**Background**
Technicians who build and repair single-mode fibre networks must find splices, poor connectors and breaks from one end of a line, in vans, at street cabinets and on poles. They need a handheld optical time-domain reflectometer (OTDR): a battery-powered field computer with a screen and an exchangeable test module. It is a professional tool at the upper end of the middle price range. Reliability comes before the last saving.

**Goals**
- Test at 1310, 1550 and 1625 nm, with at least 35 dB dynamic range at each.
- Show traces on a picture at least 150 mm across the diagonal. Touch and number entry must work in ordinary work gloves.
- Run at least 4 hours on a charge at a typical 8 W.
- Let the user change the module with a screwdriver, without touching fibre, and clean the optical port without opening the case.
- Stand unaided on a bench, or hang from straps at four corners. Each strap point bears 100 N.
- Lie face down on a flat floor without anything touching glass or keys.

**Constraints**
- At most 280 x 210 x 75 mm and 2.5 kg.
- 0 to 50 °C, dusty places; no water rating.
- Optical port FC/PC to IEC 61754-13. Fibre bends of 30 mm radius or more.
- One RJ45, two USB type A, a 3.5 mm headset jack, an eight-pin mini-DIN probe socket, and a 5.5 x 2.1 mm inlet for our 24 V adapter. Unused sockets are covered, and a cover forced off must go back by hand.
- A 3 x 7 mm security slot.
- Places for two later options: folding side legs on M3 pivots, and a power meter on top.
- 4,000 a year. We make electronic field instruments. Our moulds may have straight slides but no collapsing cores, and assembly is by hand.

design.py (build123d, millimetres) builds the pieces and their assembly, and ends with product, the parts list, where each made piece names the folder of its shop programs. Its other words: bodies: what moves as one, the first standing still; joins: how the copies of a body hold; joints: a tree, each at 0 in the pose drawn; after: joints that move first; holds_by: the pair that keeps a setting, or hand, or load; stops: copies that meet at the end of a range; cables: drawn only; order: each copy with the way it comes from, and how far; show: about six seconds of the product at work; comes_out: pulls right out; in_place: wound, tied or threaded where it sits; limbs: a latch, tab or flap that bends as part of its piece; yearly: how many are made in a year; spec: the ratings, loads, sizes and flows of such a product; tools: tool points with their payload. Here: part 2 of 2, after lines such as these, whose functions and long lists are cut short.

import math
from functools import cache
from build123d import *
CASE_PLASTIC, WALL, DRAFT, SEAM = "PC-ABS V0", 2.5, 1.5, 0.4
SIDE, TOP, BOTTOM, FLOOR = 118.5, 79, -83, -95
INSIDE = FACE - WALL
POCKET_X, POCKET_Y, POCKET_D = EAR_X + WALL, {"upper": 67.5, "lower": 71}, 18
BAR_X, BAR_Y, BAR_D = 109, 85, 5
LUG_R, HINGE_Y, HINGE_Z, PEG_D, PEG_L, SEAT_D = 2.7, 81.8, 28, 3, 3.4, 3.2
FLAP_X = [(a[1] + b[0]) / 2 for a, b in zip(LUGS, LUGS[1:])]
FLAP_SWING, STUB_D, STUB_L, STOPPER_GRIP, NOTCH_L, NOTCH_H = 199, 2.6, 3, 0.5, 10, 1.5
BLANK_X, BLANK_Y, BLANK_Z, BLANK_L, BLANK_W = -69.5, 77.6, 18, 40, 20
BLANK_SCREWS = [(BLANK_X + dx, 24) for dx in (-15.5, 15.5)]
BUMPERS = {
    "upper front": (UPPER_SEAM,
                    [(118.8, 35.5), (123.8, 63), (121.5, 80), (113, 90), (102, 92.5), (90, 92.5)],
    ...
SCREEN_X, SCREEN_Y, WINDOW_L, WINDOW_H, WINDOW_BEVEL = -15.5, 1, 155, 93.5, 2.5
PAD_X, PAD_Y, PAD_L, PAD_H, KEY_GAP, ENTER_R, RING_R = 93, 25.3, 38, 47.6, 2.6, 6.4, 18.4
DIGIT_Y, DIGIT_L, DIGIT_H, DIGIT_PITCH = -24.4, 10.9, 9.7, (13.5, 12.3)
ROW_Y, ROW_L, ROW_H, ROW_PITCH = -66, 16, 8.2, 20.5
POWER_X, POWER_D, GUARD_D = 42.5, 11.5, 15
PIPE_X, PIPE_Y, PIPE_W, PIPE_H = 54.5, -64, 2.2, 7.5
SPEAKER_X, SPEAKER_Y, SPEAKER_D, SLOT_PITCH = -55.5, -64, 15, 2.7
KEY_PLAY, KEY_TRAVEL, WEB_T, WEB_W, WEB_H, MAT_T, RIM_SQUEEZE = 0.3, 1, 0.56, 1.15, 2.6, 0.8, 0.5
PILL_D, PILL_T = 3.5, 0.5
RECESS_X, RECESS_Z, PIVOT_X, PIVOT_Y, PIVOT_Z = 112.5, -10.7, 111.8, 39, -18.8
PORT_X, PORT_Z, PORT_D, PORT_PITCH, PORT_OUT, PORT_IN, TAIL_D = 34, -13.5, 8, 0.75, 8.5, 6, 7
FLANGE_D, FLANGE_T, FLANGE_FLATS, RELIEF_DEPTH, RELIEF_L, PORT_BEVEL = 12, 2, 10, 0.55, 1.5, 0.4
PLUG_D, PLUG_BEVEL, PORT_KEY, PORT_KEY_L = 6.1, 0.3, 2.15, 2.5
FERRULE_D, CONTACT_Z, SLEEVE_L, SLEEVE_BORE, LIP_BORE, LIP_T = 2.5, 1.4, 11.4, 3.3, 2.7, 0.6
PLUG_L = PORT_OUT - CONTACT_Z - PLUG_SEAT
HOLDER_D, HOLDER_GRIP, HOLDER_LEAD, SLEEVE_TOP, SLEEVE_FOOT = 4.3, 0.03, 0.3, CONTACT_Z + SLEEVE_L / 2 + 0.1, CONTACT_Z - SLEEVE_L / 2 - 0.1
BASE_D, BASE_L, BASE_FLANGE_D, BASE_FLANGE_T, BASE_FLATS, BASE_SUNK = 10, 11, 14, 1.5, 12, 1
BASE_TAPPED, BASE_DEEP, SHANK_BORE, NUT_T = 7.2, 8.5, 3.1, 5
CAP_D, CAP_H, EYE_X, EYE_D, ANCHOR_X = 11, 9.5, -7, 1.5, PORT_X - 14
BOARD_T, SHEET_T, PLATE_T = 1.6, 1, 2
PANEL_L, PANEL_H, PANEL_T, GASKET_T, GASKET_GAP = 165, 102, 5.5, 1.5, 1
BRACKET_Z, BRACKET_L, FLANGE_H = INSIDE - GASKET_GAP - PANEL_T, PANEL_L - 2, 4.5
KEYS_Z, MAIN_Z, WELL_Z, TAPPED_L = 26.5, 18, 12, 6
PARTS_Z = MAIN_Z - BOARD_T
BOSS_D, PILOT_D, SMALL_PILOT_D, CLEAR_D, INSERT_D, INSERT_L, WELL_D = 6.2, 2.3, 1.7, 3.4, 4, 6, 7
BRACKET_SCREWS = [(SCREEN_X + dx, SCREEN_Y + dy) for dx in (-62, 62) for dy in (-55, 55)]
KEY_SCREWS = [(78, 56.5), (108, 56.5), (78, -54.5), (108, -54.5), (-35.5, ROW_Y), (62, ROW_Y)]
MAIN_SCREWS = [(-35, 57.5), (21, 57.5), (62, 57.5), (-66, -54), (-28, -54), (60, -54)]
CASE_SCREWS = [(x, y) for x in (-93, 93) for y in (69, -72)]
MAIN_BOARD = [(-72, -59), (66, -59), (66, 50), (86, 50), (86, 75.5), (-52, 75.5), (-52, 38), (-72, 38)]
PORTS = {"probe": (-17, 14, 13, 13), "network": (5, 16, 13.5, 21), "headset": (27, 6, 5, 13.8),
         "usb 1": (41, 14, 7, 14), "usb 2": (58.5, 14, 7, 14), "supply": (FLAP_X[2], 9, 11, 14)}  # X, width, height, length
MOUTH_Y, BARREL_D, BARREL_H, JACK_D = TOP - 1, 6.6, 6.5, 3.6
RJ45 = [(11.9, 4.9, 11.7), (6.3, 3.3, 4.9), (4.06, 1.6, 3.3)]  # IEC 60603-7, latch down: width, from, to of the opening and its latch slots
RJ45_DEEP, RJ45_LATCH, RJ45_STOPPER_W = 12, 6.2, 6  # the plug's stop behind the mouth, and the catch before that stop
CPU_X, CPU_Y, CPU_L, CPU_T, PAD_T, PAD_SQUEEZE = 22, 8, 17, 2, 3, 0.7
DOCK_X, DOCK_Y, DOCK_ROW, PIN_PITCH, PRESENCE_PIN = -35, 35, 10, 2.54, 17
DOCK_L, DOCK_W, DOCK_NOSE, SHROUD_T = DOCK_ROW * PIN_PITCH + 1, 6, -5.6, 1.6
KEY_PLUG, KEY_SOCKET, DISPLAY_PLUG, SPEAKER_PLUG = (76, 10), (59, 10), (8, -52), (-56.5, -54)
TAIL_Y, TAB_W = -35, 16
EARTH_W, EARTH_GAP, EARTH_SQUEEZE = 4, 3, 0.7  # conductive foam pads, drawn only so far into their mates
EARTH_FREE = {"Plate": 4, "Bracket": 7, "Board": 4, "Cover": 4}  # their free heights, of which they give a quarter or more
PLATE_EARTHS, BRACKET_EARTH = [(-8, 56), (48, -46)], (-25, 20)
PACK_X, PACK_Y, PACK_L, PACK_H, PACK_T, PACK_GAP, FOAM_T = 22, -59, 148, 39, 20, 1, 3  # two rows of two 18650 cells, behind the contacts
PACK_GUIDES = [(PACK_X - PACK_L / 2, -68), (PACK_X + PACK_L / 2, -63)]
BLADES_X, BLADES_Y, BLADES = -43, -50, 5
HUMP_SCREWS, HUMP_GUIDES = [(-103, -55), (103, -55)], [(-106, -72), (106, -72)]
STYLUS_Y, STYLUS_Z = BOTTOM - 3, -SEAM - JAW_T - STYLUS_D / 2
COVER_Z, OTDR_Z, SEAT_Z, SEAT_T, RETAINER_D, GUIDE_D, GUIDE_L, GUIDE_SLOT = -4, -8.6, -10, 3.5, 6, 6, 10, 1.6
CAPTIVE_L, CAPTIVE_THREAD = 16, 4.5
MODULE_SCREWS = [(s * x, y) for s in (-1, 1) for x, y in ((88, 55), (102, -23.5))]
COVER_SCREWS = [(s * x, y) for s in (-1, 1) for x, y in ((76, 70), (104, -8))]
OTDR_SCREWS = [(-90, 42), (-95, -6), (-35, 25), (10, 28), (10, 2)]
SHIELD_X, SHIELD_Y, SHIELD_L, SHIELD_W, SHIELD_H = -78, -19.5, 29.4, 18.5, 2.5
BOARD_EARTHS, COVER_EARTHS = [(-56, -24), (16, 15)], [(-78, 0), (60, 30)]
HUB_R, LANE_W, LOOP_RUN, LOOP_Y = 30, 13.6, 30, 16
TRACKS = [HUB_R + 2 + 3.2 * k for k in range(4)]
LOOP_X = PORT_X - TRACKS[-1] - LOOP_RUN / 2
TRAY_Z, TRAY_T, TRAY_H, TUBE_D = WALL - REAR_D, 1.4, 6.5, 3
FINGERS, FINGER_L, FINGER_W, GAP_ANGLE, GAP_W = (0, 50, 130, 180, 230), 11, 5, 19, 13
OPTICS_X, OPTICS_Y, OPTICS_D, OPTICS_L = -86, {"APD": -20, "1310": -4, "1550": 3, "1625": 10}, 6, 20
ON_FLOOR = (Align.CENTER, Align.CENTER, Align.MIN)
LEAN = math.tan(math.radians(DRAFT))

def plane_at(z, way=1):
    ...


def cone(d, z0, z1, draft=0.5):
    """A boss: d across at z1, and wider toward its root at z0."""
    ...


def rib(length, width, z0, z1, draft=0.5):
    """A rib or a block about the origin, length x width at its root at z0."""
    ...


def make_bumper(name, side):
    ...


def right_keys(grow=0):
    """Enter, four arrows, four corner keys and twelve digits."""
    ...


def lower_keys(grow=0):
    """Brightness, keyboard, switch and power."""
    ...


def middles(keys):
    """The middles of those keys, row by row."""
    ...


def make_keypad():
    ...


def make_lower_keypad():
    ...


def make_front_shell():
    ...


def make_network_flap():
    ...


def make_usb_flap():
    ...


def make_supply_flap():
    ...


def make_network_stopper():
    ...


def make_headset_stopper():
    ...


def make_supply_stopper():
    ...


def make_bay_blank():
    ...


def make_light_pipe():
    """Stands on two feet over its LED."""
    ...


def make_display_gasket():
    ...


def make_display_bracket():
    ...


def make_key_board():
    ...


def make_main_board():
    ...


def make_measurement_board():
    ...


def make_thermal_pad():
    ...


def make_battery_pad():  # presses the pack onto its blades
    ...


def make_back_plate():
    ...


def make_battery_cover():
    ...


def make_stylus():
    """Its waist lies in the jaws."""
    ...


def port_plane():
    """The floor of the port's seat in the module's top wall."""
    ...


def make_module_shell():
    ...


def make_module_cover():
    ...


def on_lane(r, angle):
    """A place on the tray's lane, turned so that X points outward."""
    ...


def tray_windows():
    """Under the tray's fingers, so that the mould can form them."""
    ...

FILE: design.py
def make_fibre_tray():
    """A lane round a hub that keeps the fibre's bends over R30, with fingers that hold the turns down and a gap toward the port."""
    with BuildPart() as tray:
        for r, plane, high, mode in ((HUB_R + LANE_W + TRAY_T, Plane.XY, TRAY_H, Mode.ADD), (HUB_R + LANE_W, plane_at(TRAY_H, -1), TRAY_H - TRAY_T, Mode.SUBTRACT),
                                     (HUB_R + 0.15, Plane.XY, TRAY_H, Mode.ADD), (HUB_R - TRAY_T, plane_at(TRAY_H, -1), TRAY_H - TRAY_T, Mode.SUBTRACT)):
            with BuildSketch(plane):
                SlotCenterToCenter(LOOP_RUN, 2 * r)
            extrude(amount=high, taper=1, mode=mode)
        fillet(tray.edges().group_by(Axis.Z)[1], TRAY_T / 2)
        with Locations(on_lane(HUB_R + LANE_W, GAP_ANGLE)):
            add(rib(4, GAP_W, TRAY_H, TRAY_T, 1), mode=Mode.SUBTRACT)
        with Locations(*[on_lane(HUB_R + LANE_W - FINGER_L / 2, angle) for angle in FINGERS]):
            add(rib(FINGER_L + 1, FINGER_W, TRAY_H - TRAY_T, TRAY_H, 1))
        add(tray_windows(), mode=Mode.SUBTRACT)
        with Locations(*[(x - LOOP_X, y - LOOP_Y) for x, y in OTDR_SCREWS[2:]]):
            add(cone(BOSS_D + 0.6, 0, TRAY_T, 0), mode=Mode.SUBTRACT)
    return tray.part


def threaded_end(d, shoulder, tip):
    """The outline of an outside thread, from its relief at the shoulder to its bevelled tip."""
    r, out = d / 2, math.copysign(1, tip - shoulder)
    return [(r - RELIEF_DEPTH, shoulder), (r - RELIEF_DEPTH, shoulder + out * RELIEF_L), (r, shoulder + out * RELIEF_L), (r, tip - out * PORT_BEVEL), (r - PORT_BEVEL, tip)]

def make_port_base():
    """M10 x 0.75 outside for its nut, M7 x 0.75 inside for the adapter. The ferrule stands on its floor, and proud of its face for cleaning."""
    foot, core = BASE_FLANGE_T - BASE_L, (TAIL_D - PORT_PITCH) / 2
    tapped, floor = BASE_FLANGE_T - BASE_TAPPED, BASE_FLANGE_T - BASE_DEEP
    with BuildPart() as base:
        with BuildSketch(Plane.XZ):
            Polygon((SHANK_BORE / 2, foot), *threaded_end(BASE_D, 0, foot)[::-1], (BASE_FLANGE_D / 2, 0), (BASE_FLANGE_D / 2, BASE_FLANGE_T), (TAIL_D / 2, BASE_FLANGE_T),
                    (TAIL_D / 2, tapped), (core, tapped), (core, floor), (SHANK_BORE / 2, floor), align=None)
        revolve(axis=Axis.Z)
        Box(2 * BASE_FLANGE_D, BASE_FLATS, 2 * BASE_L, mode=Mode.INTERSECT)
    return base.part


def make_port_body():
    """FC adapter, M8 x 0.75 with a key slot. It screws off by the flats on its flange, and takes the split sleeve with it."""
    floor = PORT_OUT - PLUG_L
    with BuildPart() as body:
        with BuildSketch(Plane.XZ):
            Polygon((LIP_BORE / 2 + PORT_BEVEL, -PORT_IN), *threaded_end(TAIL_D, 0, -PORT_IN)[::-1], (FLANGE_D / 2, 0), (FLANGE_D / 2, FLANGE_T),
                    *threaded_end(PORT_D, FLANGE_T, PORT_OUT), (PLUG_D / 2 + PLUG_BEVEL, PORT_OUT), (PLUG_D / 2, PORT_OUT - PLUG_BEVEL), (PLUG_D / 2, floor),
                    (HOLDER_D / 2, floor), (HOLDER_D / 2, 0), (SLEEVE_BORE / 2, 0), (SLEEVE_BORE / 2, SLEEVE_FOOT), (LIP_BORE / 2, SLEEVE_FOOT),
                    (LIP_BORE / 2, PORT_BEVEL - PORT_IN), align=None)
        revolve(axis=Axis.Z)
        Box(2 * FLANGE_D, FLANGE_FLATS, 2 * (PORT_IN + PORT_OUT), mode=Mode.INTERSECT)
        with Locations((PORT_D / 2 - 1, 0, PORT_OUT - PORT_KEY_L)):
            Box(4, PORT_KEY, 3, align=ON_FLOOR, mode=Mode.SUBTRACT)
    return body.part


def make_sleeve_holder():
    """Pressed into the adapter over the split sleeve. The plug's barrel passes round it, and its funnel leads the ferrule in."""
    r, tip = (HOLDER_D + HOLDER_GRIP) / 2, SLEEVE_TOP + LIP_T
    with BuildPart() as holder:
        with BuildSketch(Plane.XZ):
            Polygon((SLEEVE_BORE / 2, 0), (r - HOLDER_LEAD / 2, 0), (r, HOLDER_LEAD), (r, tip), (LIP_BORE / 2 + PORT_BEVEL, tip), (LIP_BORE / 2, tip - PORT_BEVEL),
                    (LIP_BORE / 2, SLEEVE_TOP), (SLEEVE_BORE / 2, SLEEVE_TOP), align=None)
        revolve(axis=Axis.Z)
    return holder.part


def make_dust_cap():
    with BuildPart() as cap:
        add(cone(CAP_D, 0, CAP_H, 1))
        fillet(cap.edges().sort_by(Axis.Z)[-1], 1.2)
        add([cone(PORT_D - 0.3, 0, PORT_OUT - FLANGE_T - RELIEF_L), cone(PLUG_D, 0, CAP_H - 2)], mode=Mode.SUBTRACT)
        chamfer(cap.edges().group_by(Axis.Z)[0].sort_by(SortBy.RADIUS)[0], 0.5)
        with BuildSketch(), Locations((EYE_X, 0)):  # eye for the cord
            with Locations((0.5, 0)):
                SlotCenterToCenter(1, EYE_D + 2.5)
            Circle(EYE_D / 2, mode=Mode.SUBTRACT)
        extrude(amount=1.5)
    return cap.part


# Bought parts, drawn simply


def stack(*steps, bore=0):
    """Round steps (d, from, to) along Z."""
    with BuildPart() as part:
        add([cone(d, z0, z1, 0) for d, z0, z1 in steps])
        if bore:
            Hole(bore / 2)
    return part.part


def pan_screw(d, length, head, high):
    with BuildPart() as screw:
        add([cone(d, 0, -length, 0), cone(head, 0, high, 0)])
        fillet(screw.edges().sort_by(Axis.Z)[-1], high / 2)
        for a, b in ((head / 2, d / 5), (d / 5, head / 2)):
            add(rib(a, b, high, high / 3, 0), mode=Mode.SUBTRACT)
    return screw.part


def make_captive_screw():
    with BuildPart() as screw:
        add(stack((5.5, 0, 2), (2.1, 0, CAPTIVE_THREAD - CAPTIVE_L), (3, CAPTIVE_THREAD - CAPTIVE_L, -CAPTIVE_L)))
        add(rib(6, 0.8, 2, 1.1, 0), mode=Mode.SUBTRACT)
    return screw.part


def make_port_nut():
    with BuildPart() as nut:
        with BuildSketch():
            RegularPolygon(8, 6, major_radius=False)
            Circle(BASE_D / 2, mode=Mode.SUBTRACT)
        extrude(amount=NUT_T)
    return nut.part


def make_socket(name):
    """A board socket with its mouth at Y = 0, standing on Z = 0."""
    _, wide, high, long = PORTS[name]
    with BuildPart() as socket:
        Box(wide, long, high, align=(Align.CENTER, Align.MAX, Align.MIN))
        with BuildSketch(Plane.XZ):
            if name == "network":
                for w, z0, z1 in RJ45:
                    with Locations((0, (z0 + z1) / 2)):
                        Rectangle(w, z1 - z0)
            elif "usb" in name:  # USB type A
                with Locations((0, high / 2)):
                    Rectangle(12.5, 5.1)
                    Rectangle(11.1, 1.8, align=(Align.CENTER, Align.MIN), mode=Mode.SUBTRACT)
            elif name == "probe":  # mini-DIN, eight pins
                with Locations((0, high / 2)):
                    Circle(4.9)
                    Circle(4.2, mode=Mode.SUBTRACT)
                    with PolarLocations(2.6, 8):
                        Circle(0.45)
            else:  # barrel 5.5 x 2.1, or jack 3.5
                with Locations((0, BARREL_H if name == "supply" else high / 2)):
                    Circle(BARREL_D / 2 if name == "supply" else JACK_D / 2)
        extrude(amount=RJ45_DEEP if name == "network" else long - 4.5, mode=Mode.SUBTRACT)
        if name == "network":  # room behind the catch
            with Locations((0, -RJ45_DEEP, RJ45[2][1])):
                Box(RJ45[1][0], RJ45_LATCH, RJ45[2][2] - RJ45[2][1], align=(Align.CENTER, Align.MIN, Align.MIN), mode=Mode.SUBTRACT)
        if name == "supply":
            add(Solid.make_cylinder(1, long - 3, Plane((0, -2, BARREL_H), z_dir=(0, -1, 0))))
    return socket.part

def make_module_socket():
    """Its bevelled nose floats on its foot, and its contacts pinch the pins."""
    with BuildPart() as socket:
        add(rib(DOCK_L, DOCK_W, PARTS_Z, DOCK_NOSE, 0))
        chamfer(socket.edges().group_by(Axis.Z)[0], 0.7)
        with GridLocations(PIN_PITCH, PIN_PITCH, DOCK_ROW, 2):
            add([rib(0.6, 0.7, DOCK_NOSE, 0, 0), rib(1.6, 1.6, DOCK_NOSE, DOCK_NOSE + 0.5, 40)], mode=Mode.SUBTRACT)
    return socket.part


def make_module_plug():
    """Its pins lie deep in a shroud that ends under the module's rim. Earth, at both ends, makes first, and the presence pin last."""
    floor, mouth, long, wide = DOCK_NOSE - 0.4, -SEAM - 0.2, DOCK_L + 0.2, DOCK_W + 0.2
    with BuildPart() as plug:
        add(rib(DOCK_L + 2 * SHROUD_T, DOCK_W + 2 * SHROUD_T, OTDR_Z + BOARD_T, mouth, 0))
        add([rib(long, wide, mouth, floor, 0), rib(long + 2, wide + 2, mouth, mouth - 1, 45)], mode=Mode.SUBTRACT)
        for k in range(2 * DOCK_ROW):
            tip = floor + (3.6 if k // 2 in (0, DOCK_ROW - 1) else 2 if k + 1 == PRESENCE_PIN else 2.8)
            with Locations((((DOCK_ROW - 1) / 2 - k // 2) * PIN_PITCH, (0.5 - k % 2) * PIN_PITCH)):
                add([rib(0.64, 0.64, floor, tip - 0.4, 0), rib(0.64, 0.64, tip - 0.4, tip, 20)])
    return plug.part


def make_battery_connector():
    with BuildPart() as connector:
        add(rib(BLADES * PIN_PITCH + 2, 8, PARTS_Z, 0.2, 0))
        with GridLocations(PIN_PITCH, 0, BLADES, 1):
            add(rib(0.6, 5, 0.2, -PACK_GAP - 4.5, 0))
    return connector.part


def make_battery():
    """A notch at each end slides over a guide peg, one way round only, before the blades meet their funnels."""
    with BuildPart() as pack:
        with Locations((PACK_X, PACK_Y)):
            add(rib(PACK_L, PACK_H, 0, -PACK_T, 0))
        fillet(pack.edges().filter_by(Axis.X), 4)
        with Locations(*PACK_GUIDES):
            add([cone(GUIDE_D + 0.8, 0, -GUIDE_L, 0), cone(GUIDE_D + 0.8, 0, -1.2, 45)], mode=Mode.SUBTRACT)
        with Locations((BLADES_X, BLADES_Y)), GridLocations(PIN_PITCH, 0, BLADES, 1):
            add([rib(0.6, 6.4, 0, -5.5, 0), rib(2.2, 8, 0, -0.9, 40)], mode=Mode.SUBTRACT)
    return pack.part


def make_shield_can():
    with BuildPart() as can:
        add(rib(SHIELD_L, SHIELD_W, 0, SHIELD_H, 0))
        add(rib(SHIELD_L - 0.4, SHIELD_W - 0.4, 0, SHIELD_H - 0.2, 0), mode=Mode.SUBTRACT)
    return can.part


def earth_pad(gap):
    return rib(EARTH_W, EARTH_W, 0, gap + EARTH_SQUEEZE, 0)


def make_pigtailed_diode():
    return stack((OPTICS_D, 0, 11), (3, 11, OPTICS_L))


if __name__ == "__main__":
    upright = Plane((0, 0, -FLOOR), x_dir=(0, -1, 0), z_dir=(-1, 0, 0)).location
    REAR, UP, RIGHT, LEFT = (0, 180, 0), (-90, 0, 0), (0, 90, 0), (0, -90, 0)

    def at(x=0, y=0, z=0, turn=(0, 0, 0)):
        return upright * Location((x, y, z), turn)

    def in_port(z):
        return upright * port_plane().offset(z).location

    def on_edge(name):
        return at(PORTS[name][0], MOUTH_Y, PARTS_Z, REAR) * make_socket(name)

    def on_bench(name):
        return at(OPTICS_X, OPTICS_Y[name], OTDR_Z - OPTICS_D / 2, RIGHT) * make_pigtailed_diode()

    def in_lane(y):
        return at(LOOP_X, LOOP_Y + y, TRAY_Z + TRAY_T + TUBE_D / 2, RIGHT) * stack((TUBE_D, -LOOP_RUN / 2, LOOP_RUN / 2))

    captive = make_captive_screw()
    tapping, small_tapping = pan_screw(2.9, 8, 5.5, 2.4), pan_screw(2.2, 6.5, 4.2, 1.8)
    machine_screw = pan_screw(3, 8, 5.6, 2.4)
    retainer, pill = stack((RETAINER_D, 0, 0.5), bore=2.3), stack((PILL_D, 0, PILL_T))
    ferrule = stack((FERRULE_D, 2, BASE_DEEP + CONTACT_Z), (5, 0, 2), (SHANK_BORE - 0.1, 0, BASE_DEEP - BASE_L), (2, BASE_DEEP - BASE_L, -8))
    assembly = Compound(children=[
        at() * make_front_shell(),  # Front shell-1
        at() * make_bumper("upper front", 1),  # Upper front right bumper-1
        at() * make_bumper("upper front", -1),  # Upper front left bumper-1
        at() * make_bumper("lower front", 1),  # Lower front right bumper-1
        at() * make_bumper("lower front", -1),  # Lower front left bumper-1
        *[at(*p, WELL_Z + PLATE_T, REAR) * stack((INSERT_D, 0, -INSERT_L), bore=3) for p in CASE_SCREWS],  # Case insert
        at(z=KEYS_Z) * make_keypad(),  # Keypad-1
        at(z=KEYS_Z) * make_lower_keypad(),  # Lower keypad-1
        *[at(p.X, p.Y, KEYS_Z + KEY_TRAVEL) * pill for p in middles(right_keys) + middles(lower_keys)],  # Contact pill
        at(PIPE_X, PIPE_Y, KEYS_Z) * make_light_pipe(),  # Light pipe-1
        at(SPEAKER_X, SPEAKER_Y, INSIDE) * stack((SPEAKER_D, 0, -2), (9, -2, -4)),  # Speaker-1
        at(z=KEYS_Z, turn=REAR) * make_key_board(),  # Key board-1
        *[at(*p, KEYS_Z - BOARD_T, REAR) * small_tapping for p in KEY_SCREWS],  # Key board screw
        at(SCREEN_X, SCREEN_Y, INSIDE - GASKET_T) * make_display_gasket(),  # Display gasket-1
        at(SCREEN_X, SCREEN_Y, BRACKET_Z) * rib(PANEL_L, PANEL_H, 0, PANEL_T, 0),  # Touch display-1
        at(SCREEN_X, SCREEN_Y, BRACKET_Z, REAR) * make_display_bracket(),  # Display bracket-1
        *[at(*p, BRACKET_Z - SHEET_T, REAR) * tapping for p in BRACKET_SCREWS],  # Bracket screw
        at(z=MAIN_Z, turn=REAR) * make_main_board(),  # Main board-1
        *[at(*p, PARTS_Z, REAR) * tapping for p in MAIN_SCREWS],  # Main board screw
        on_edge("probe"),  # Probe socket-1
        on_edge("network"),  # Network jack-1
        on_edge("headset"),  # Headset jack-1
        *[on_edge(name) for name in ("usb 1", "usb 2")],  # USB socket
        on_edge("supply"),  # Supply jack-1
        at(CPU_X, CPU_Y, PARTS_Z, REAR) * rib(CPU_L, CPU_L, 0, CPU_T, 0),  # Processor-1
        at(CPU_X, CPU_Y, PARTS_Z - CPU_T, REAR) * make_thermal_pad(),  # Thermal pad-1
        at(DOCK_X, DOCK_Y) * make_module_socket(),  # Module socket-1
        at(BLADES_X, BLADES_Y) * make_battery_connector(),  # Battery connector-1
        *[at(*p, PARTS_Z, REAR) * earth_pad(EARTH_GAP) for p in PLATE_EARTHS],  # Plate earth pad
        at(*BRACKET_EARTH, MAIN_Z) * earth_pad(BRACKET_Z - SHEET_T - MAIN_Z),  # Bracket earth pad-1
        at() * make_back_plate(),  # Back plate-1
        *[at(*p, WELL_Z, REAR) * machine_screw for p in CASE_SCREWS],  # Case screw
        at(BLANK_X, BLANK_Y, BLANK_Z, UP) * make_bay_blank(),  # Bay blank-1
        *[at(x, BLANK_Y + SHEET_T, z, UP) * small_tapping for x, z in BLANK_SCREWS],  # Blank screw
        at(FLAP_X[0], HINGE_Y, HINGE_Z) * make_network_flap(),  # Network flap-1
        at(FLAP_X[1], HINGE_Y, HINGE_Z) * make_usb_flap(),  # USB flap-1
        at(FLAP_X[2], HINGE_Y, HINGE_Z) * make_supply_flap(),  # Supply flap-1
        at(FLAP_X[0], HINGE_Y, HINGE_Z) * make_network_stopper(),  # Network stopper-1
        at(FLAP_X[1], HINGE_Y, HINGE_Z) * make_headset_stopper(),  # Headset stopper-1
        at(FLAP_X[2], HINGE_Y, HINGE_Z) * make_supply_stopper(),  # Supply stopper-1
        at(z=-PACK_GAP) * make_battery(),  # Battery-1
        at() * make_battery_cover(),  # Battery cover-1
        at(PACK_X, PACK_Y, TRAY_Z) * make_battery_pad(),  # Battery pad-1
        at() * make_bumper("lower rear", 1),  # Lower rear right bumper-1
        at() * make_bumper("lower rear", -1),  # Lower rear left bumper-1
        *[at(*p, SEAT_Z, REAR) * captive for p in HUMP_SCREWS],  # Battery cover screw
        at(0, STYLUS_Y, STYLUS_Z) * make_stylus(),  # Stylus-1
        at() * make_module_shell(),  # Module shell-1
        at() * make_bumper("upper rear", 1),  # Upper rear right bumper-1
        at() * make_bumper("upper rear", -1),  # Upper rear left bumper-1
        *[at(s * PIVOT_X, PIVOT_Y, PIVOT_Z, turn) * stack((INSERT_D, 0, -4), bore=3) for s, turn in ((1, RIGHT), (-1, LEFT))],  # Pivot insert
        in_port(0) * make_port_base(),  # Port base-1
        in_port(BASE_SUNK - WALL - NUT_T) * make_port_nut(),  # Port nut-1
        in_port(BASE_FLANGE_T - BASE_DEEP) * ferrule,  # Port ferrule-1
        in_port(BASE_FLANGE_T) * make_port_body(),  # Port body-1
        in_port(BASE_FLANGE_T + CONTACT_Z) * stack((SLEEVE_BORE - 0.1, -SLEEVE_L / 2, SLEEVE_L / 2), bore=FERRULE_D),  # Split sleeve-1
        in_port(BASE_FLANGE_T) * make_sleeve_holder(),  # Sleeve holder-1
        in_port(BASE_FLANGE_T + FLANGE_T + RELIEF_L) * make_dust_cap(),  # Dust cap-1
        at(LOOP_X, LOOP_Y, TRAY_Z) * make_fibre_tray(),  # Fibre tray-1
        in_lane(-TRACKS[0]),  # Combiner-1
        in_lane(-TRACKS[2]),  # Coupler-1
        *[in_lane(y) for y in (*TRACKS, -TRACKS[1], -TRACKS[3])],  # Splice sleeve
        at(z=OTDR_Z + BOARD_T, turn=REAR) * make_measurement_board(),  # Measurement board-1
        *[at(*p, OTDR_Z + BOARD_T) * tapping for p in OTDR_SCREWS],  # Measurement board screw
        on_bench("APD"),
        on_bench("1310"),  # Laser 1310-1
        on_bench("1550"),  # Laser 1550-1
        on_bench("1625"),  # Laser 1625-1
        at(DOCK_X, DOCK_Y) * make_module_plug(),  # Module plug-1
        at(SHIELD_X, SHIELD_Y, OTDR_Z + BOARD_T) * make_shield_can(),  # Shield can-1
        *[at(*p, OTDR_Z + BOARD_T) * earth_pad(EARTH_GAP) for p in BOARD_EARTHS],  # Board earth pad
        at(z=COVER_Z) * make_module_cover(),  # Module cover-1
        *[at(*p, COVER_Z + SHEET_T) * earth_pad(EARTH_GAP) for p in COVER_EARTHS],  # Cover earth pad
        *[at(*p, COVER_Z + SHEET_T) * tapping for p in COVER_SCREWS],  # Module cover screw
        *[at(*p, SEAT_Z, REAR) * captive for p in MODULE_SCREWS],  # Captive screw
        *[at(*p, SEAT_Z + SEAT_T) * retainer for p in MODULE_SCREWS + HUMP_SCREWS],  # Retaining washer
    ])


def spot(x, y, z):
    """A place on the standing product."""
    return [-z, -x, y - FLOOR]


def way(x, y, z):
    return [-z, -x, y]


def copies(name, count):
    return [f"{name}-{k + 1}" for k in range(count)]


def made(name, material, finish, **more):
    return {name: {"folder": name.lower().replace(" ", "_"), "material": material, "finish": finish, **more}}


def thread(male, d, start, end):
    return {"male": male, "d": d, "pitch": PORT_PITCH, "from": [0, 0, start], "to": [0, 0, end]}


def bought(name, what, finish, material, grams, **more):
    return {name: {"bought": what, "finish": finish, "material": material, "grams": grams, **more}}


def put(names, side, travel=45):
    return {"put": [names] if isinstance(names, str) else names, "from": side, "travel": travel}


def overmoulded(shell, *names):
    return [[f"{bumper(name, side)}-1", shell, "overmould"] for name in names for side in (1, -1)]


def bumper(name, side):
    return f"{name.capitalize()} {'right' if side > 0 else 'left'} bumper"


def fibre(*points):
    return {"d": 0.9, "finish": "yellow plastic", "through": [["module", spot(*p), way(*d)] for p, d in points]}


def turn_of(start, end, r0, r1, z0=0, z1=0):
    """A fibre along one of the tray's bends, from angle to angle and track to track, so far above the tubes' axes."""
    points = []
    for k in range(5):
        angle, blend = start + (end - start) * k / 4, (1 - math.cos(k * math.pi / 4)) / 2
        r, a = r0 + (r1 - r0) * blend, math.radians(angle)
        x = (RIGHT_X if start < 0 else LEFT_X) + r * math.cos(a)
        points.append(((x, LOOP_Y + r * math.sin(a), LANE_Z + (z0 if k == 0 else z1 if k == 4 else 0)), (-math.sin(a), math.cos(a), 0)))
    return points


def pigtail(name, r):
    """From a diode in an even S over the tray's hub, and round to its splice."""
    a, b = Vector(OPTICS_X + OPTICS_L, OPTICS_Y[name], BENCH_Z), Vector(RIGHT_X, LOOP_Y - r, TRAY_Z + TRAY_H + 0.6)
    return fibre((a, EAST), ((a + b) / 2, (b.X - a.X, 2 * (b.Y - a.Y), 2 * (b.Z - a.Z))), *turn_of(-90, 90, r, r, b.Z - LANE_Z))


def spare_turn(r0, r1):
    """From a tube of the lower row once round, over the upper row, to its neighbour."""
    return fibre(*turn_of(-90, 90, r0, r0, 0, 2), *turn_of(90, 270, r0, r1, 2))


def lead(d, finish, *points):
    return {"d": d, "finish": finish, "through": [["platform", spot(*p), way(*w)] for p, w in points]}


def ribbon(middle, cores):
    """Where the cores of a flat cable lie."""
    return [middle + k - (cores - 1) / 2 for k in range(cores)]


def key(name, of, x, y, wide, high):
    """A key sinks straight on its web."""
    box = [[x - wide / 2 - 0.1, y - high / 2 - 0.1, KEY_TRAVEL - 0.05], [x + wide / 2 + 0.1, y + high / 2 + 0.1, 12]]
    return {"name": name, "of": of, "box": box, "at": spot(x - KEY_ARM, y, KEYS_Z + MAT_T + WEB_H), "axis": ABOVE, "range": [0, KEY_SWING],
            "with": [copy for copy, p in zip(PILLS, middles(right_keys) + middles(lower_keys)) if (p - Vector(x, y)).length < 1]}


KEY_ARM = 40
KEY_SWING = math.degrees(KEY_TRAVEL / KEY_ARM)
GREY, DARK, BLUE, KEY_BLUE = "#4b505a plastic", "#3a3a3c plastic", "#5b8fb3 plastic", "#6488bd plastic"
BACK, FRONT, ABOVE, BELOW = way(0, 0, -1), way(0, 0, 1), way(0, 1, 0), way(0, -1, 0)
PORT_AXIS = way(0, 1, -LEAN)
PORT_INWARD = [-v for v in PORT_AXIS]
SOCKETS = ["Probe socket-1", "Network jack-1", "Headset jack-1", *copies("USB socket", 2), "Supply jack-1", "Processor-1", "Module socket-1", "Battery connector-1"]
DIODES = ["Photodiode-1", "Laser 1310-1", "Laser 1550-1", "Laser 1625-1"]
TUBES = ["Combiner-1", "Coupler-1", *copies("Splice sleeve", 6)]
PILLS = copies("Contact pill", 25)
MATS = {"Keypad-1": PILLS[:21], "Lower keypad-1": PILLS[21:]}
EARTHS = {"Main board-1": [*copies("Plate earth pad", 2), "Bracket earth pad-1"], "Measurement board-1": copies("Board earth pad", 2),
          "Module cover-1": copies("Cover earth pad", 2)}
RETAINERS = {"Module shell-1": copies("Retaining washer", 6)[:4], "Battery cover-1": copies("Retaining washer", 6)[4:]}
CAPTIVE = [{"male": True, "d": 3, "pitch": 0.5, "from": [0, 0, CAPTIVE_THREAD - CAPTIVE_L], "to": [0, 0, -CAPTIVE_L]}]
FLAPS = {"network flap": ("Network flap-1", "Network stopper-1", "Network jack-1"), "usb flap": ("USB flap-1", "Headset stopper-1", "Headset jack-1"),
         "supply flap": ("Supply flap-1", "Supply stopper-1", "Supply jack-1")}
UNSCREWED = {f"screw {k + 1}": 360 * 40 for k in range(4)}
LANE_Z, BENCH_Z = TRAY_Z + TRAY_T + TUBE_D / 2, OTDR_Z - OPTICS_D / 2
LEFT_X, RIGHT_X = LOOP_X - LOOP_RUN / 2, LOOP_X + LOOP_RUN / 2
PORT_FOOT, EYE, FERRULE_TAIL = (port_plane().from_local_coords(p) for p in (
    (0, 0, 0), (EYE_X, 0, BASE_FLANGE_T + FLANGE_T + RELIEF_L), (0, 0, BASE_FLANGE_T - BASE_DEEP - 8)))
EAST, WEST, NORTH, SOUTH, REARWARD = (1, 0, 0), (-1, 0, 0), (0, 1, 0), (0, -1, 0), (0, 0, -1)

product = {
    "name": "Handheld fibre test platform with OTDR module",
    "yearly": 4000,
    "pieces": {
        **{n: p for name in ("Front shell", "Module shell", "Battery cover", "Network flap", "USB flap", "Supply flap")
           for n, p in made(name, CASE_PLASTIC, GREY).items()},
        **{n: p for name in BUMPERS for side in (1, -1) for n, p in made(bumper(name, side), "TPE", BLUE).items()},
        **made("Back plate", "aluminium A380", "#4f5a58 paint"),
        **made("Keypad", "silicone", KEY_BLUE), **made("Lower keypad", "silicone", KEY_BLUE),
        **made("Network stopper", "TPE", DARK), **made("Headset stopper", "TPE", DARK), **made("Supply stopper", "TPE", DARK), **made("Dust cap", "TPE", DARK),
        **made("Light pipe", "PC", "clear"), **made("Stylus", "ABS", "#c9ccd0 plastic"), **made("Fibre tray", "ABS", "white plastic"),
        **made("Display gasket", "foam", "black rubber"), **made("Battery pad", "foam", "black rubber"), **made("Thermal pad", "silicone", "#d99a9a plastic"),
        **made("Display bracket", "aluminium 5052-H32", "aluminium"), **made("Module cover", "aluminium 5052-H32", "aluminium"),
        **made("Bay blank", "aluminium 5052-H32", "#4b505a paint"),
        **made("Key board", "FR4", "green plastic"), **made("Main board", "FR4", "green plastic"), **made("Measurement board", "FR4", "green plastic"),
        **bought("Touch display", "7 inch TFT display 800 x 480 with resistive touch, LED backlight 2 W", "#cfd2d0 plastic", "glass", 170),
        **bought("Speaker", "speaker 15 mm 8 ohm 0.5 W", "black plastic", "ABS", 2),
        **bought("Battery", "lithium-ion pack 4 x 18650, 14.4 V 50 Wh, with protection circuit, thermistor and SMBus gauge, sprung contacts float 0.6", "black plastic", "ABS", 225),
        **bought("Battery connector", "battery blade connector 5 pole 5 A", "black plastic", "PA6", 3),
        **bought("Probe socket", "mini-DIN socket 8 pin", "black plastic", "PA6", 4),
        **bought("Network jack", "RJ45 jack, shielded, with magnetics", "nickel", "brass", 6),
        **bought("Headset jack", "audio jack 3.5 mm", "black plastic", "PA6", 1),
        **bought("USB socket", "USB type A socket", "nickel", "brass", 2),
        **bought("Supply jack", "DC barrel jack 5.5 x 2.1, 24 V 5 A", "black plastic", "PA6", 2),
        **bought("Processor", "processor system-in-package with memory and power management, BGA 17 x 17, 5 V 2.5 W", "black plastic", "epoxy", 2),
        **bought("Module socket", "floating docking socket connector 2 x 10, pitch 2.54, float 1", "black plastic", "PA6", 3),
        **bought("Module plug", "shrouded docking plug connector 2 x 10, pitch 2.54, earth pins first", "black plastic", "PA6", 2),
        **bought("Shield can", "board shield can 29.4 x 18.5 x 2.5", "nickel", "nickel silver", 1.3),

        **{n: p for name, high in EARTH_FREE.items()
           for n, p in bought(f"{name} earth pad", f"conductive fabric-over-foam EMI gasket pad, self-adhesive, free height {high}", "#8c8f92 plastic", "foam", 0.05).items()},
        **bought("Contact pill", "conductive carbon contact pill 3.5 x 0.5", "black rubber", "silicone", 0.01),
        **bought("Photodiode", "InGaAs avalanche photodiode, coaxial, with pigtail", "gold", "steel", 3),
        **{n: p for nm in ("1310", "1550", "1625") for n, p in bought(f"Laser {nm}", f"pulsed laser diode {nm} nm, 0.1 W peak, coaxial, with pigtail", "gold", "steel", 3).items()},
        **bought("Combiner", "fibre wavelength combiner 3 to 1", "stainless steel", "stainless steel", 1),
        **bought("Coupler", "fused fibre coupler 50:50", "stainless steel", "stainless steel", 1),
        **bought("Splice sleeve", "fusion splice protector, steel tube", "stainless steel", "stainless steel", 0.5),
        **bought("Port ferrule", "zirconia ferrule 2.5 PC in its holder, with 9/125 pigtail", "white plastic", "ceramic", 1),
        **bought("Split sleeve", "zirconia split sleeve for ferrule 2.5", "white plastic", "ceramic", 0.2),
        **{n: p for name in ("Captive screw", "Battery cover screw")
           for n, p in bought(name, "captive screw DIN 7964 M3x16, slotted", "stainless steel", "stainless steel", 1, threads=CAPTIVE).items()},
        **bought("Retaining washer", "nylon screw retainer washer M3", "white plastic", "PA6", 0.1, flexible=True),
        **made("Sleeve holder", "brass C360", "nickel"),
        **made("Port body", "brass C360", "nickel", threads=[thread(True, TAIL_D, -RELIEF_L, -PORT_IN), thread(True, PORT_D, FLANGE_T + RELIEF_L, PORT_OUT)]),
        **made("Port base", "brass C360", "nickel", threads=[thread(True, BASE_D, -RELIEF_L, BASE_FLANGE_T - BASE_L),
                                                             thread(False, TAIL_D, BASE_FLANGE_T, BASE_FLANGE_T - BASE_TAPPED)]),
        # The nut and the case screws go in with thread lock
        "Port nut": {"bought": "ISO4035 M10x0.75"}, "Case screw": {"bought": "ISO7045 M3x8"},
        "Case insert": {"bought": "INSERT M3x6"}, "Pivot insert": {"bought": "INSERT M3x4"},
        **{name: {"bought": "TAPPING 2.2x6.5"} for name in ("Key board screw", "Blank screw")},
        **{name: {"bought": "TAPPING 2.9x8"} for name in ("Bracket screw", "Main board screw", "Measurement board screw", "Module cover screw")},
    },
    "bodies": {
        "platform": ["Front shell-1"],
        "module": ["Module shell-1", "Upper rear right bumper-1", "Upper rear left bumper-1", *copies("Pivot insert", 2), "Port base-1", "Port nut-1",
                   "Port ferrule-1", "Fibre tray-1", *TUBES, "Measurement board-1", *copies("Measurement board screw", 5), *DIODES, "Module plug-1", "Shield can-1",
                   "Module cover-1", *copies("Module cover screw", 4), *EARTHS["Measurement board-1"], *EARTHS["Module cover-1"], *RETAINERS["Module shell-1"]],
        "adapter": ["Port body-1", "Sleeve holder-1", "Split sleeve-1"],
        "cap": ["Dust cap-1"],
        **{name: [lid, plug] for name, (lid, plug, _) in FLAPS.items()},
        **{name: [copy] for name, copy in zip(UNSCREWED, copies("Captive screw", 4))},
    },
    "joins": [
        *overmoulded("Front shell-1", "upper front", "lower front"), *overmoulded("Module shell-1", "upper rear"), *overmoulded("Battery cover-1", "lower rear"),
        # The knurled inserts are melted in, not pressed cold
        *[[c, "Front shell-1", "press"] for c in copies("Case insert", 4)], *[[c, "Module shell-1", "press"] for c in copies("Pivot insert", 2)],
        *[[c, shell, "press"] for shell, washers in RETAINERS.items() for c in washers], ["Sleeve holder-1", "Port body-1", "press"],
        *[[c, mat, "overmould"] for mat, pills in MATS.items() for c in pills], *[[c, on, "glue"] for on, pads in EARTHS.items() for c in pads],
        # The diodes' cans are bedded in silicone as well
        *[[c, "Main board-1", "solder"] for c in SOCKETS], *[[c, "Measurement board-1", "solder"] for c in DIODES + ["Module plug-1", "Shield can-1"]],
        *[[c, "Fibre tray-1", "glue"] for c in TUBES], ["Fibre tray-1", "Module shell-1", "glue"], ["Port ferrule-1", "Port base-1", "glue"],
        ["Speaker-1", "Front shell-1", "glue"], ["Display gasket-1", "Front shell-1", "glue"], ["Stylus-1", "Battery cover-1", "snap"],
        ["Battery pad-1", "Battery cover-1", "glue"], *[[plug, lid, "overmould"] for lid, plug, _ in FLAPS.values()],
        *[[lid, "Front shell-1", "snap"] for lid, _, _ in FLAPS.values()],
    ],
    "joints": [
        *[{"name": name, "type": "hinge", "on": "platform", "moves": name, "at": spot(x, HINGE_Y, HINGE_Z), "axis": way(1, 0, 0), "range": [0, FLAP_SWING],
           "holds_by": [plug, jack]} for (name, (_, plug, jack)), x in zip(FLAPS.items(), FLAP_X)],
        {"name": "module", "type": "slide", "on": "platform", "moves": "module", "at": spot(0, LOOP_Y, 0), "axis": BACK, "range": [0, 14], "comes_out": True,
         "after": UNSCREWED},
        *[{"name": name, "type": "screw", "on": "platform", "moves": name, "at": spot(*p, SEAT_Z), "axis": BACK, "pitch": 0.5, "range": [0, turn], "comes_out": True}
          for (name, turn), p in zip(UNSCREWED.items(), MODULE_SCREWS)],
        {"name": "adapter", "type": "screw", "on": "module", "moves": "adapter", "at": spot(*PORT_FOOT), "axis": PORT_AXIS, "pitch": PORT_PITCH, "range": [0, 360 * 20],
         "comes_out": True, "after": {"cap": 15}},
        {"name": "cap", "type": "slide", "on": "adapter", "moves": "cap", "at": spot(*PORT_FOOT), "axis": PORT_AXIS, "range": [0, 15], "comes_out": True,
         "holds_by": ["Dust cap-1", "Port body-1"]},
    ],
    "stops": [{"joint": name, "at": end, "between": [lid, "Front shell-1"]} for name, (lid, _, _) in FLAPS.items() for end in (0, FLAP_SWING)],
    "limbs": [key("power key", "Lower keypad-1", POWER_X, ROW_Y, POWER_D, POWER_D),
              *[key(f"{name} key", "Lower keypad-1", ROW_PITCH * k, ROW_Y, ROW_L, ROW_H) for k, name in enumerate(("brightness", "keyboard", "switch"), -1)],
              *[key(f"key {k + 1}", "Keypad-1", PAD_X + DIGIT_PITCH[0] * (k % 3 - 1), DIGIT_Y + DIGIT_PITCH[1] * (1.5 - k // 3), DIGIT_L, DIGIT_H) for k in range(12)]],
    "cables": [
        # The display's flat cable wraps round the main board's lower edge to its open side. It has 40 cores, drawn in pairs
        *[lead(1, "white plastic", ((x, TAIL_Y, BRACKET_Z), REARWARD), ((x, TAIL_Y - 8, MAIN_Z + 2), SOUTH), ((x, MAIN_BOARD[0][1], MAIN_Z + 2), SOUTH),
               ((x, MAIN_BOARD[0][1] - 2.5, MAIN_Z - 0.5), REARWARD), ((x, MAIN_BOARD[0][1], PARTS_Z - 1), NORTH), ((x, DISPLAY_PLUG[1], PARTS_Z - 0.7), NORTH))
          for x in ribbon(DISPLAY_PLUG[0], 20)],
        *[lead(1, "white plastic", ((KEY_PLUG[0], y, KEYS_Z - BOARD_T - 0.7), WEST), ((MAIN_BOARD[1][0] + 2, y, MAIN_Z - 1), REARWARD),
               ((KEY_SOCKET[0], y, PARTS_Z - 0.7), WEST)) for y in ribbon(KEY_PLUG[1], 14)],
        *[lead(0.9, finish, ((SPEAKER_X + 3 * s, SPEAKER_Y, INSIDE - 4), REARWARD), ((SPEAKER_PLUG[0] + s, SPEAKER_Y + 2, PARTS_Z - 6), (0, 0.3, -1)),
               ((SPEAKER_PLUG[0] + s, SPEAKER_PLUG[1], PARTS_Z), (0, 0, 1))) for s, finish in ((1, "red plastic"), (-1, "black plastic"))],
        # Glass fibres, with a splice between each two parts: lasers to combiner, to coupler, to port
        *[pigtail(name, r) for name, r in zip(("1625", "1550", "1310", "APD"), TRACKS)],
        *[fibre(*turn_of(90, 270, r, TRACKS[k])) for r, k in zip(TRACKS, (0, 0, 0, 2))],
        *[spare_turn(r0, r1) for r0, r1 in zip(TRACKS, TRACKS[1:])],
        fibre(*turn_of(-90, 0, TRACKS[-1], TRACKS[-1]), ((PORT_X, LOOP_Y + 5, LANE_Z), NORTH), (FERRULE_TAIL, NORTH)),
        # The cap's cord, knotted behind the module's wall
        {"d": 1, "finish": "black rubber", "through": [["module", spot(ANCHOR_X, TOP - WALL - 1, PORT_Z), ABOVE], ["module", spot(ANCHOR_X, TOP, PORT_Z), ABOVE],
                                                       ["module", spot(ANCHOR_X - 14, TOP + 2, PORT_Z - 4), BACK], ["module", spot(ANCHOR_X, TOP + 1, PORT_Z - 7), way(1, 0, 0)],
                                                       ["cap", spot(*EYE), ABOVE]]},
    ],
    # Bumpers ("poured") and stoppers ("put") are injected over their pieces in a second mould, and the key mats over their pills
    "order": [
        {"put": ["Front shell-1"]},
        {"put": [f"{bumper(name, side)}-1" for name in ("upper front", "lower front") for side in (1, -1)], "in_place": "poured"},
        put(copies("Case insert", 4), BACK),
        *[step for name, (lid, plug, _) in FLAPS.items() for step in (
            {"group": name, "steps": [{"put": [lid]}, put(plug, BELOW)]}, put(f"@{name}", ABOVE))],
        *[step for mat, pills in MATS.items() for step in ({"group": mat[:-2], "steps": [{"put": [mat]}, put(pills, BACK)]}, put(f"@{mat[:-2]}", BACK))],
        put(["Light pipe-1", "Speaker-1", "Display gasket-1"], BACK),
        put("Key board-1", BACK), put(copies("Key board screw", 6), BACK), put("Touch display-1", BACK), put("Display bracket-1", BACK),
        put(copies("Bracket screw", 4), BACK),
        {"group": "main board", "steps": [{"put": ["Main board-1"]}, put(SOCKETS, BACK), put(["Thermal pad-1", *copies("Plate earth pad", 2)], BACK),
                                          put("Bracket earth pad-1", FRONT)]},
        {"put": ["@main board"], "path": [way(0, -3, 0), way(0, 0, -45)]},
        put(copies("Main board screw", len(MAIN_SCREWS)), BACK), put("Back plate-1", BACK), put(copies("Case screw", 4), BACK),
        put("Bay blank-1", ABOVE), put(copies("Blank screw", 2), ABOVE),
        put("Battery-1", BACK),
        {"group": "hump", "steps": [{"put": ["Battery cover-1"]}, {"put": [f"{bumper('lower rear', s)}-1" for s in (1, -1)], "in_place": "poured"},
                                    put(["Battery pad-1", *RETAINERS["Battery cover-1"]], FRONT), put("Stylus-1", BELOW)]},
        put("@hump", BACK), put(copies("Battery cover screw", 2), BACK),
        {"group": "module", "steps": [
            {"put": ["Module shell-1"]}, {"put": [f"{bumper('upper rear', s)}-1" for s in (1, -1)], "in_place": "poured"},
            put("Pivot insert-1", way(1, 0, 0)), put("Pivot insert-2", way(-1, 0, 0)),
            put("Port base-1", PORT_AXIS), {"put": ["Port nut-1"], "path": [[9 * v for v in PORT_INWARD], way(0, 0, 30)]}, put("Port ferrule-1", PORT_AXIS),
            put("Fibre tray-1", FRONT), *[put(tube, FRONT) for tube in TUBES],
            {"group": "measurement board", "steps": [{"put": ["Measurement board-1"]}, put(DIODES, BACK), put(["Module plug-1", "Shield can-1", *EARTHS["Measurement board-1"]], FRONT)]},
            put("@measurement board", FRONT), put(copies("Measurement board screw", 5), FRONT),
            put("Module cover-1", FRONT), put(copies("Module cover screw", 4), FRONT), put(RETAINERS["Module shell-1"] + EARTHS["Module cover-1"], FRONT)]},
        put("@module", BACK), put(copies("Captive screw", 4), BACK),
        {"group": "adapter", "steps": [{"put": ["Port body-1"]}, put("Split sleeve-1", PORT_AXIS), put("Sleeve holder-1", PORT_AXIS)]},
        put("@adapter", PORT_AXIS), put("Dust cap-1", PORT_AXIS),
    ],
    "show": [
        {"move": {"power key": KEY_SWING}, "seconds": 0.4}, {"move": {"power key": 0}, "seconds": 0.3}, {"light": True, "seconds": 0.8},
        {"move": {"cap": 15}, "seconds": 0.8}, {"move": {name: 110 for name in FLAPS}, "seconds": 1.2},
        {"move": {"key 5": KEY_SWING}, "seconds": 0.4}, {"move": {"key 5": 0}, "seconds": 0.3},
        {"move": {"cap": 0, **{name: 0 for name in FLAPS}}, "seconds": 1},
        {"move": dict.fromkeys(UNSCREWED, 360 * 12), "seconds": 0.8}, {"move": {"module": 14, **UNSCREWED}, "seconds": 1},
    ],
    "spec": {
        "size": [66, 252, 190], "volts": 24, "watts": 8, "run_hours": 4,  # the adapter's volts; the hours on this four-cell pack
        "loads": [{"on": "Back plate-1", "newtons": 100, "way": ABOVE, "at": spot(BAR_X, BAR_Y, POCKET_D / 2)}],
        "mates": [["Network jack-1", "RJ45 jack"], ["Port body-1", "M8x0.75"]],
        "swap": {"pull": BACK, "grip": "Upper rear right bumper-1", "tools": True, "undo": copies("Captive screw", 4)},
    },
}
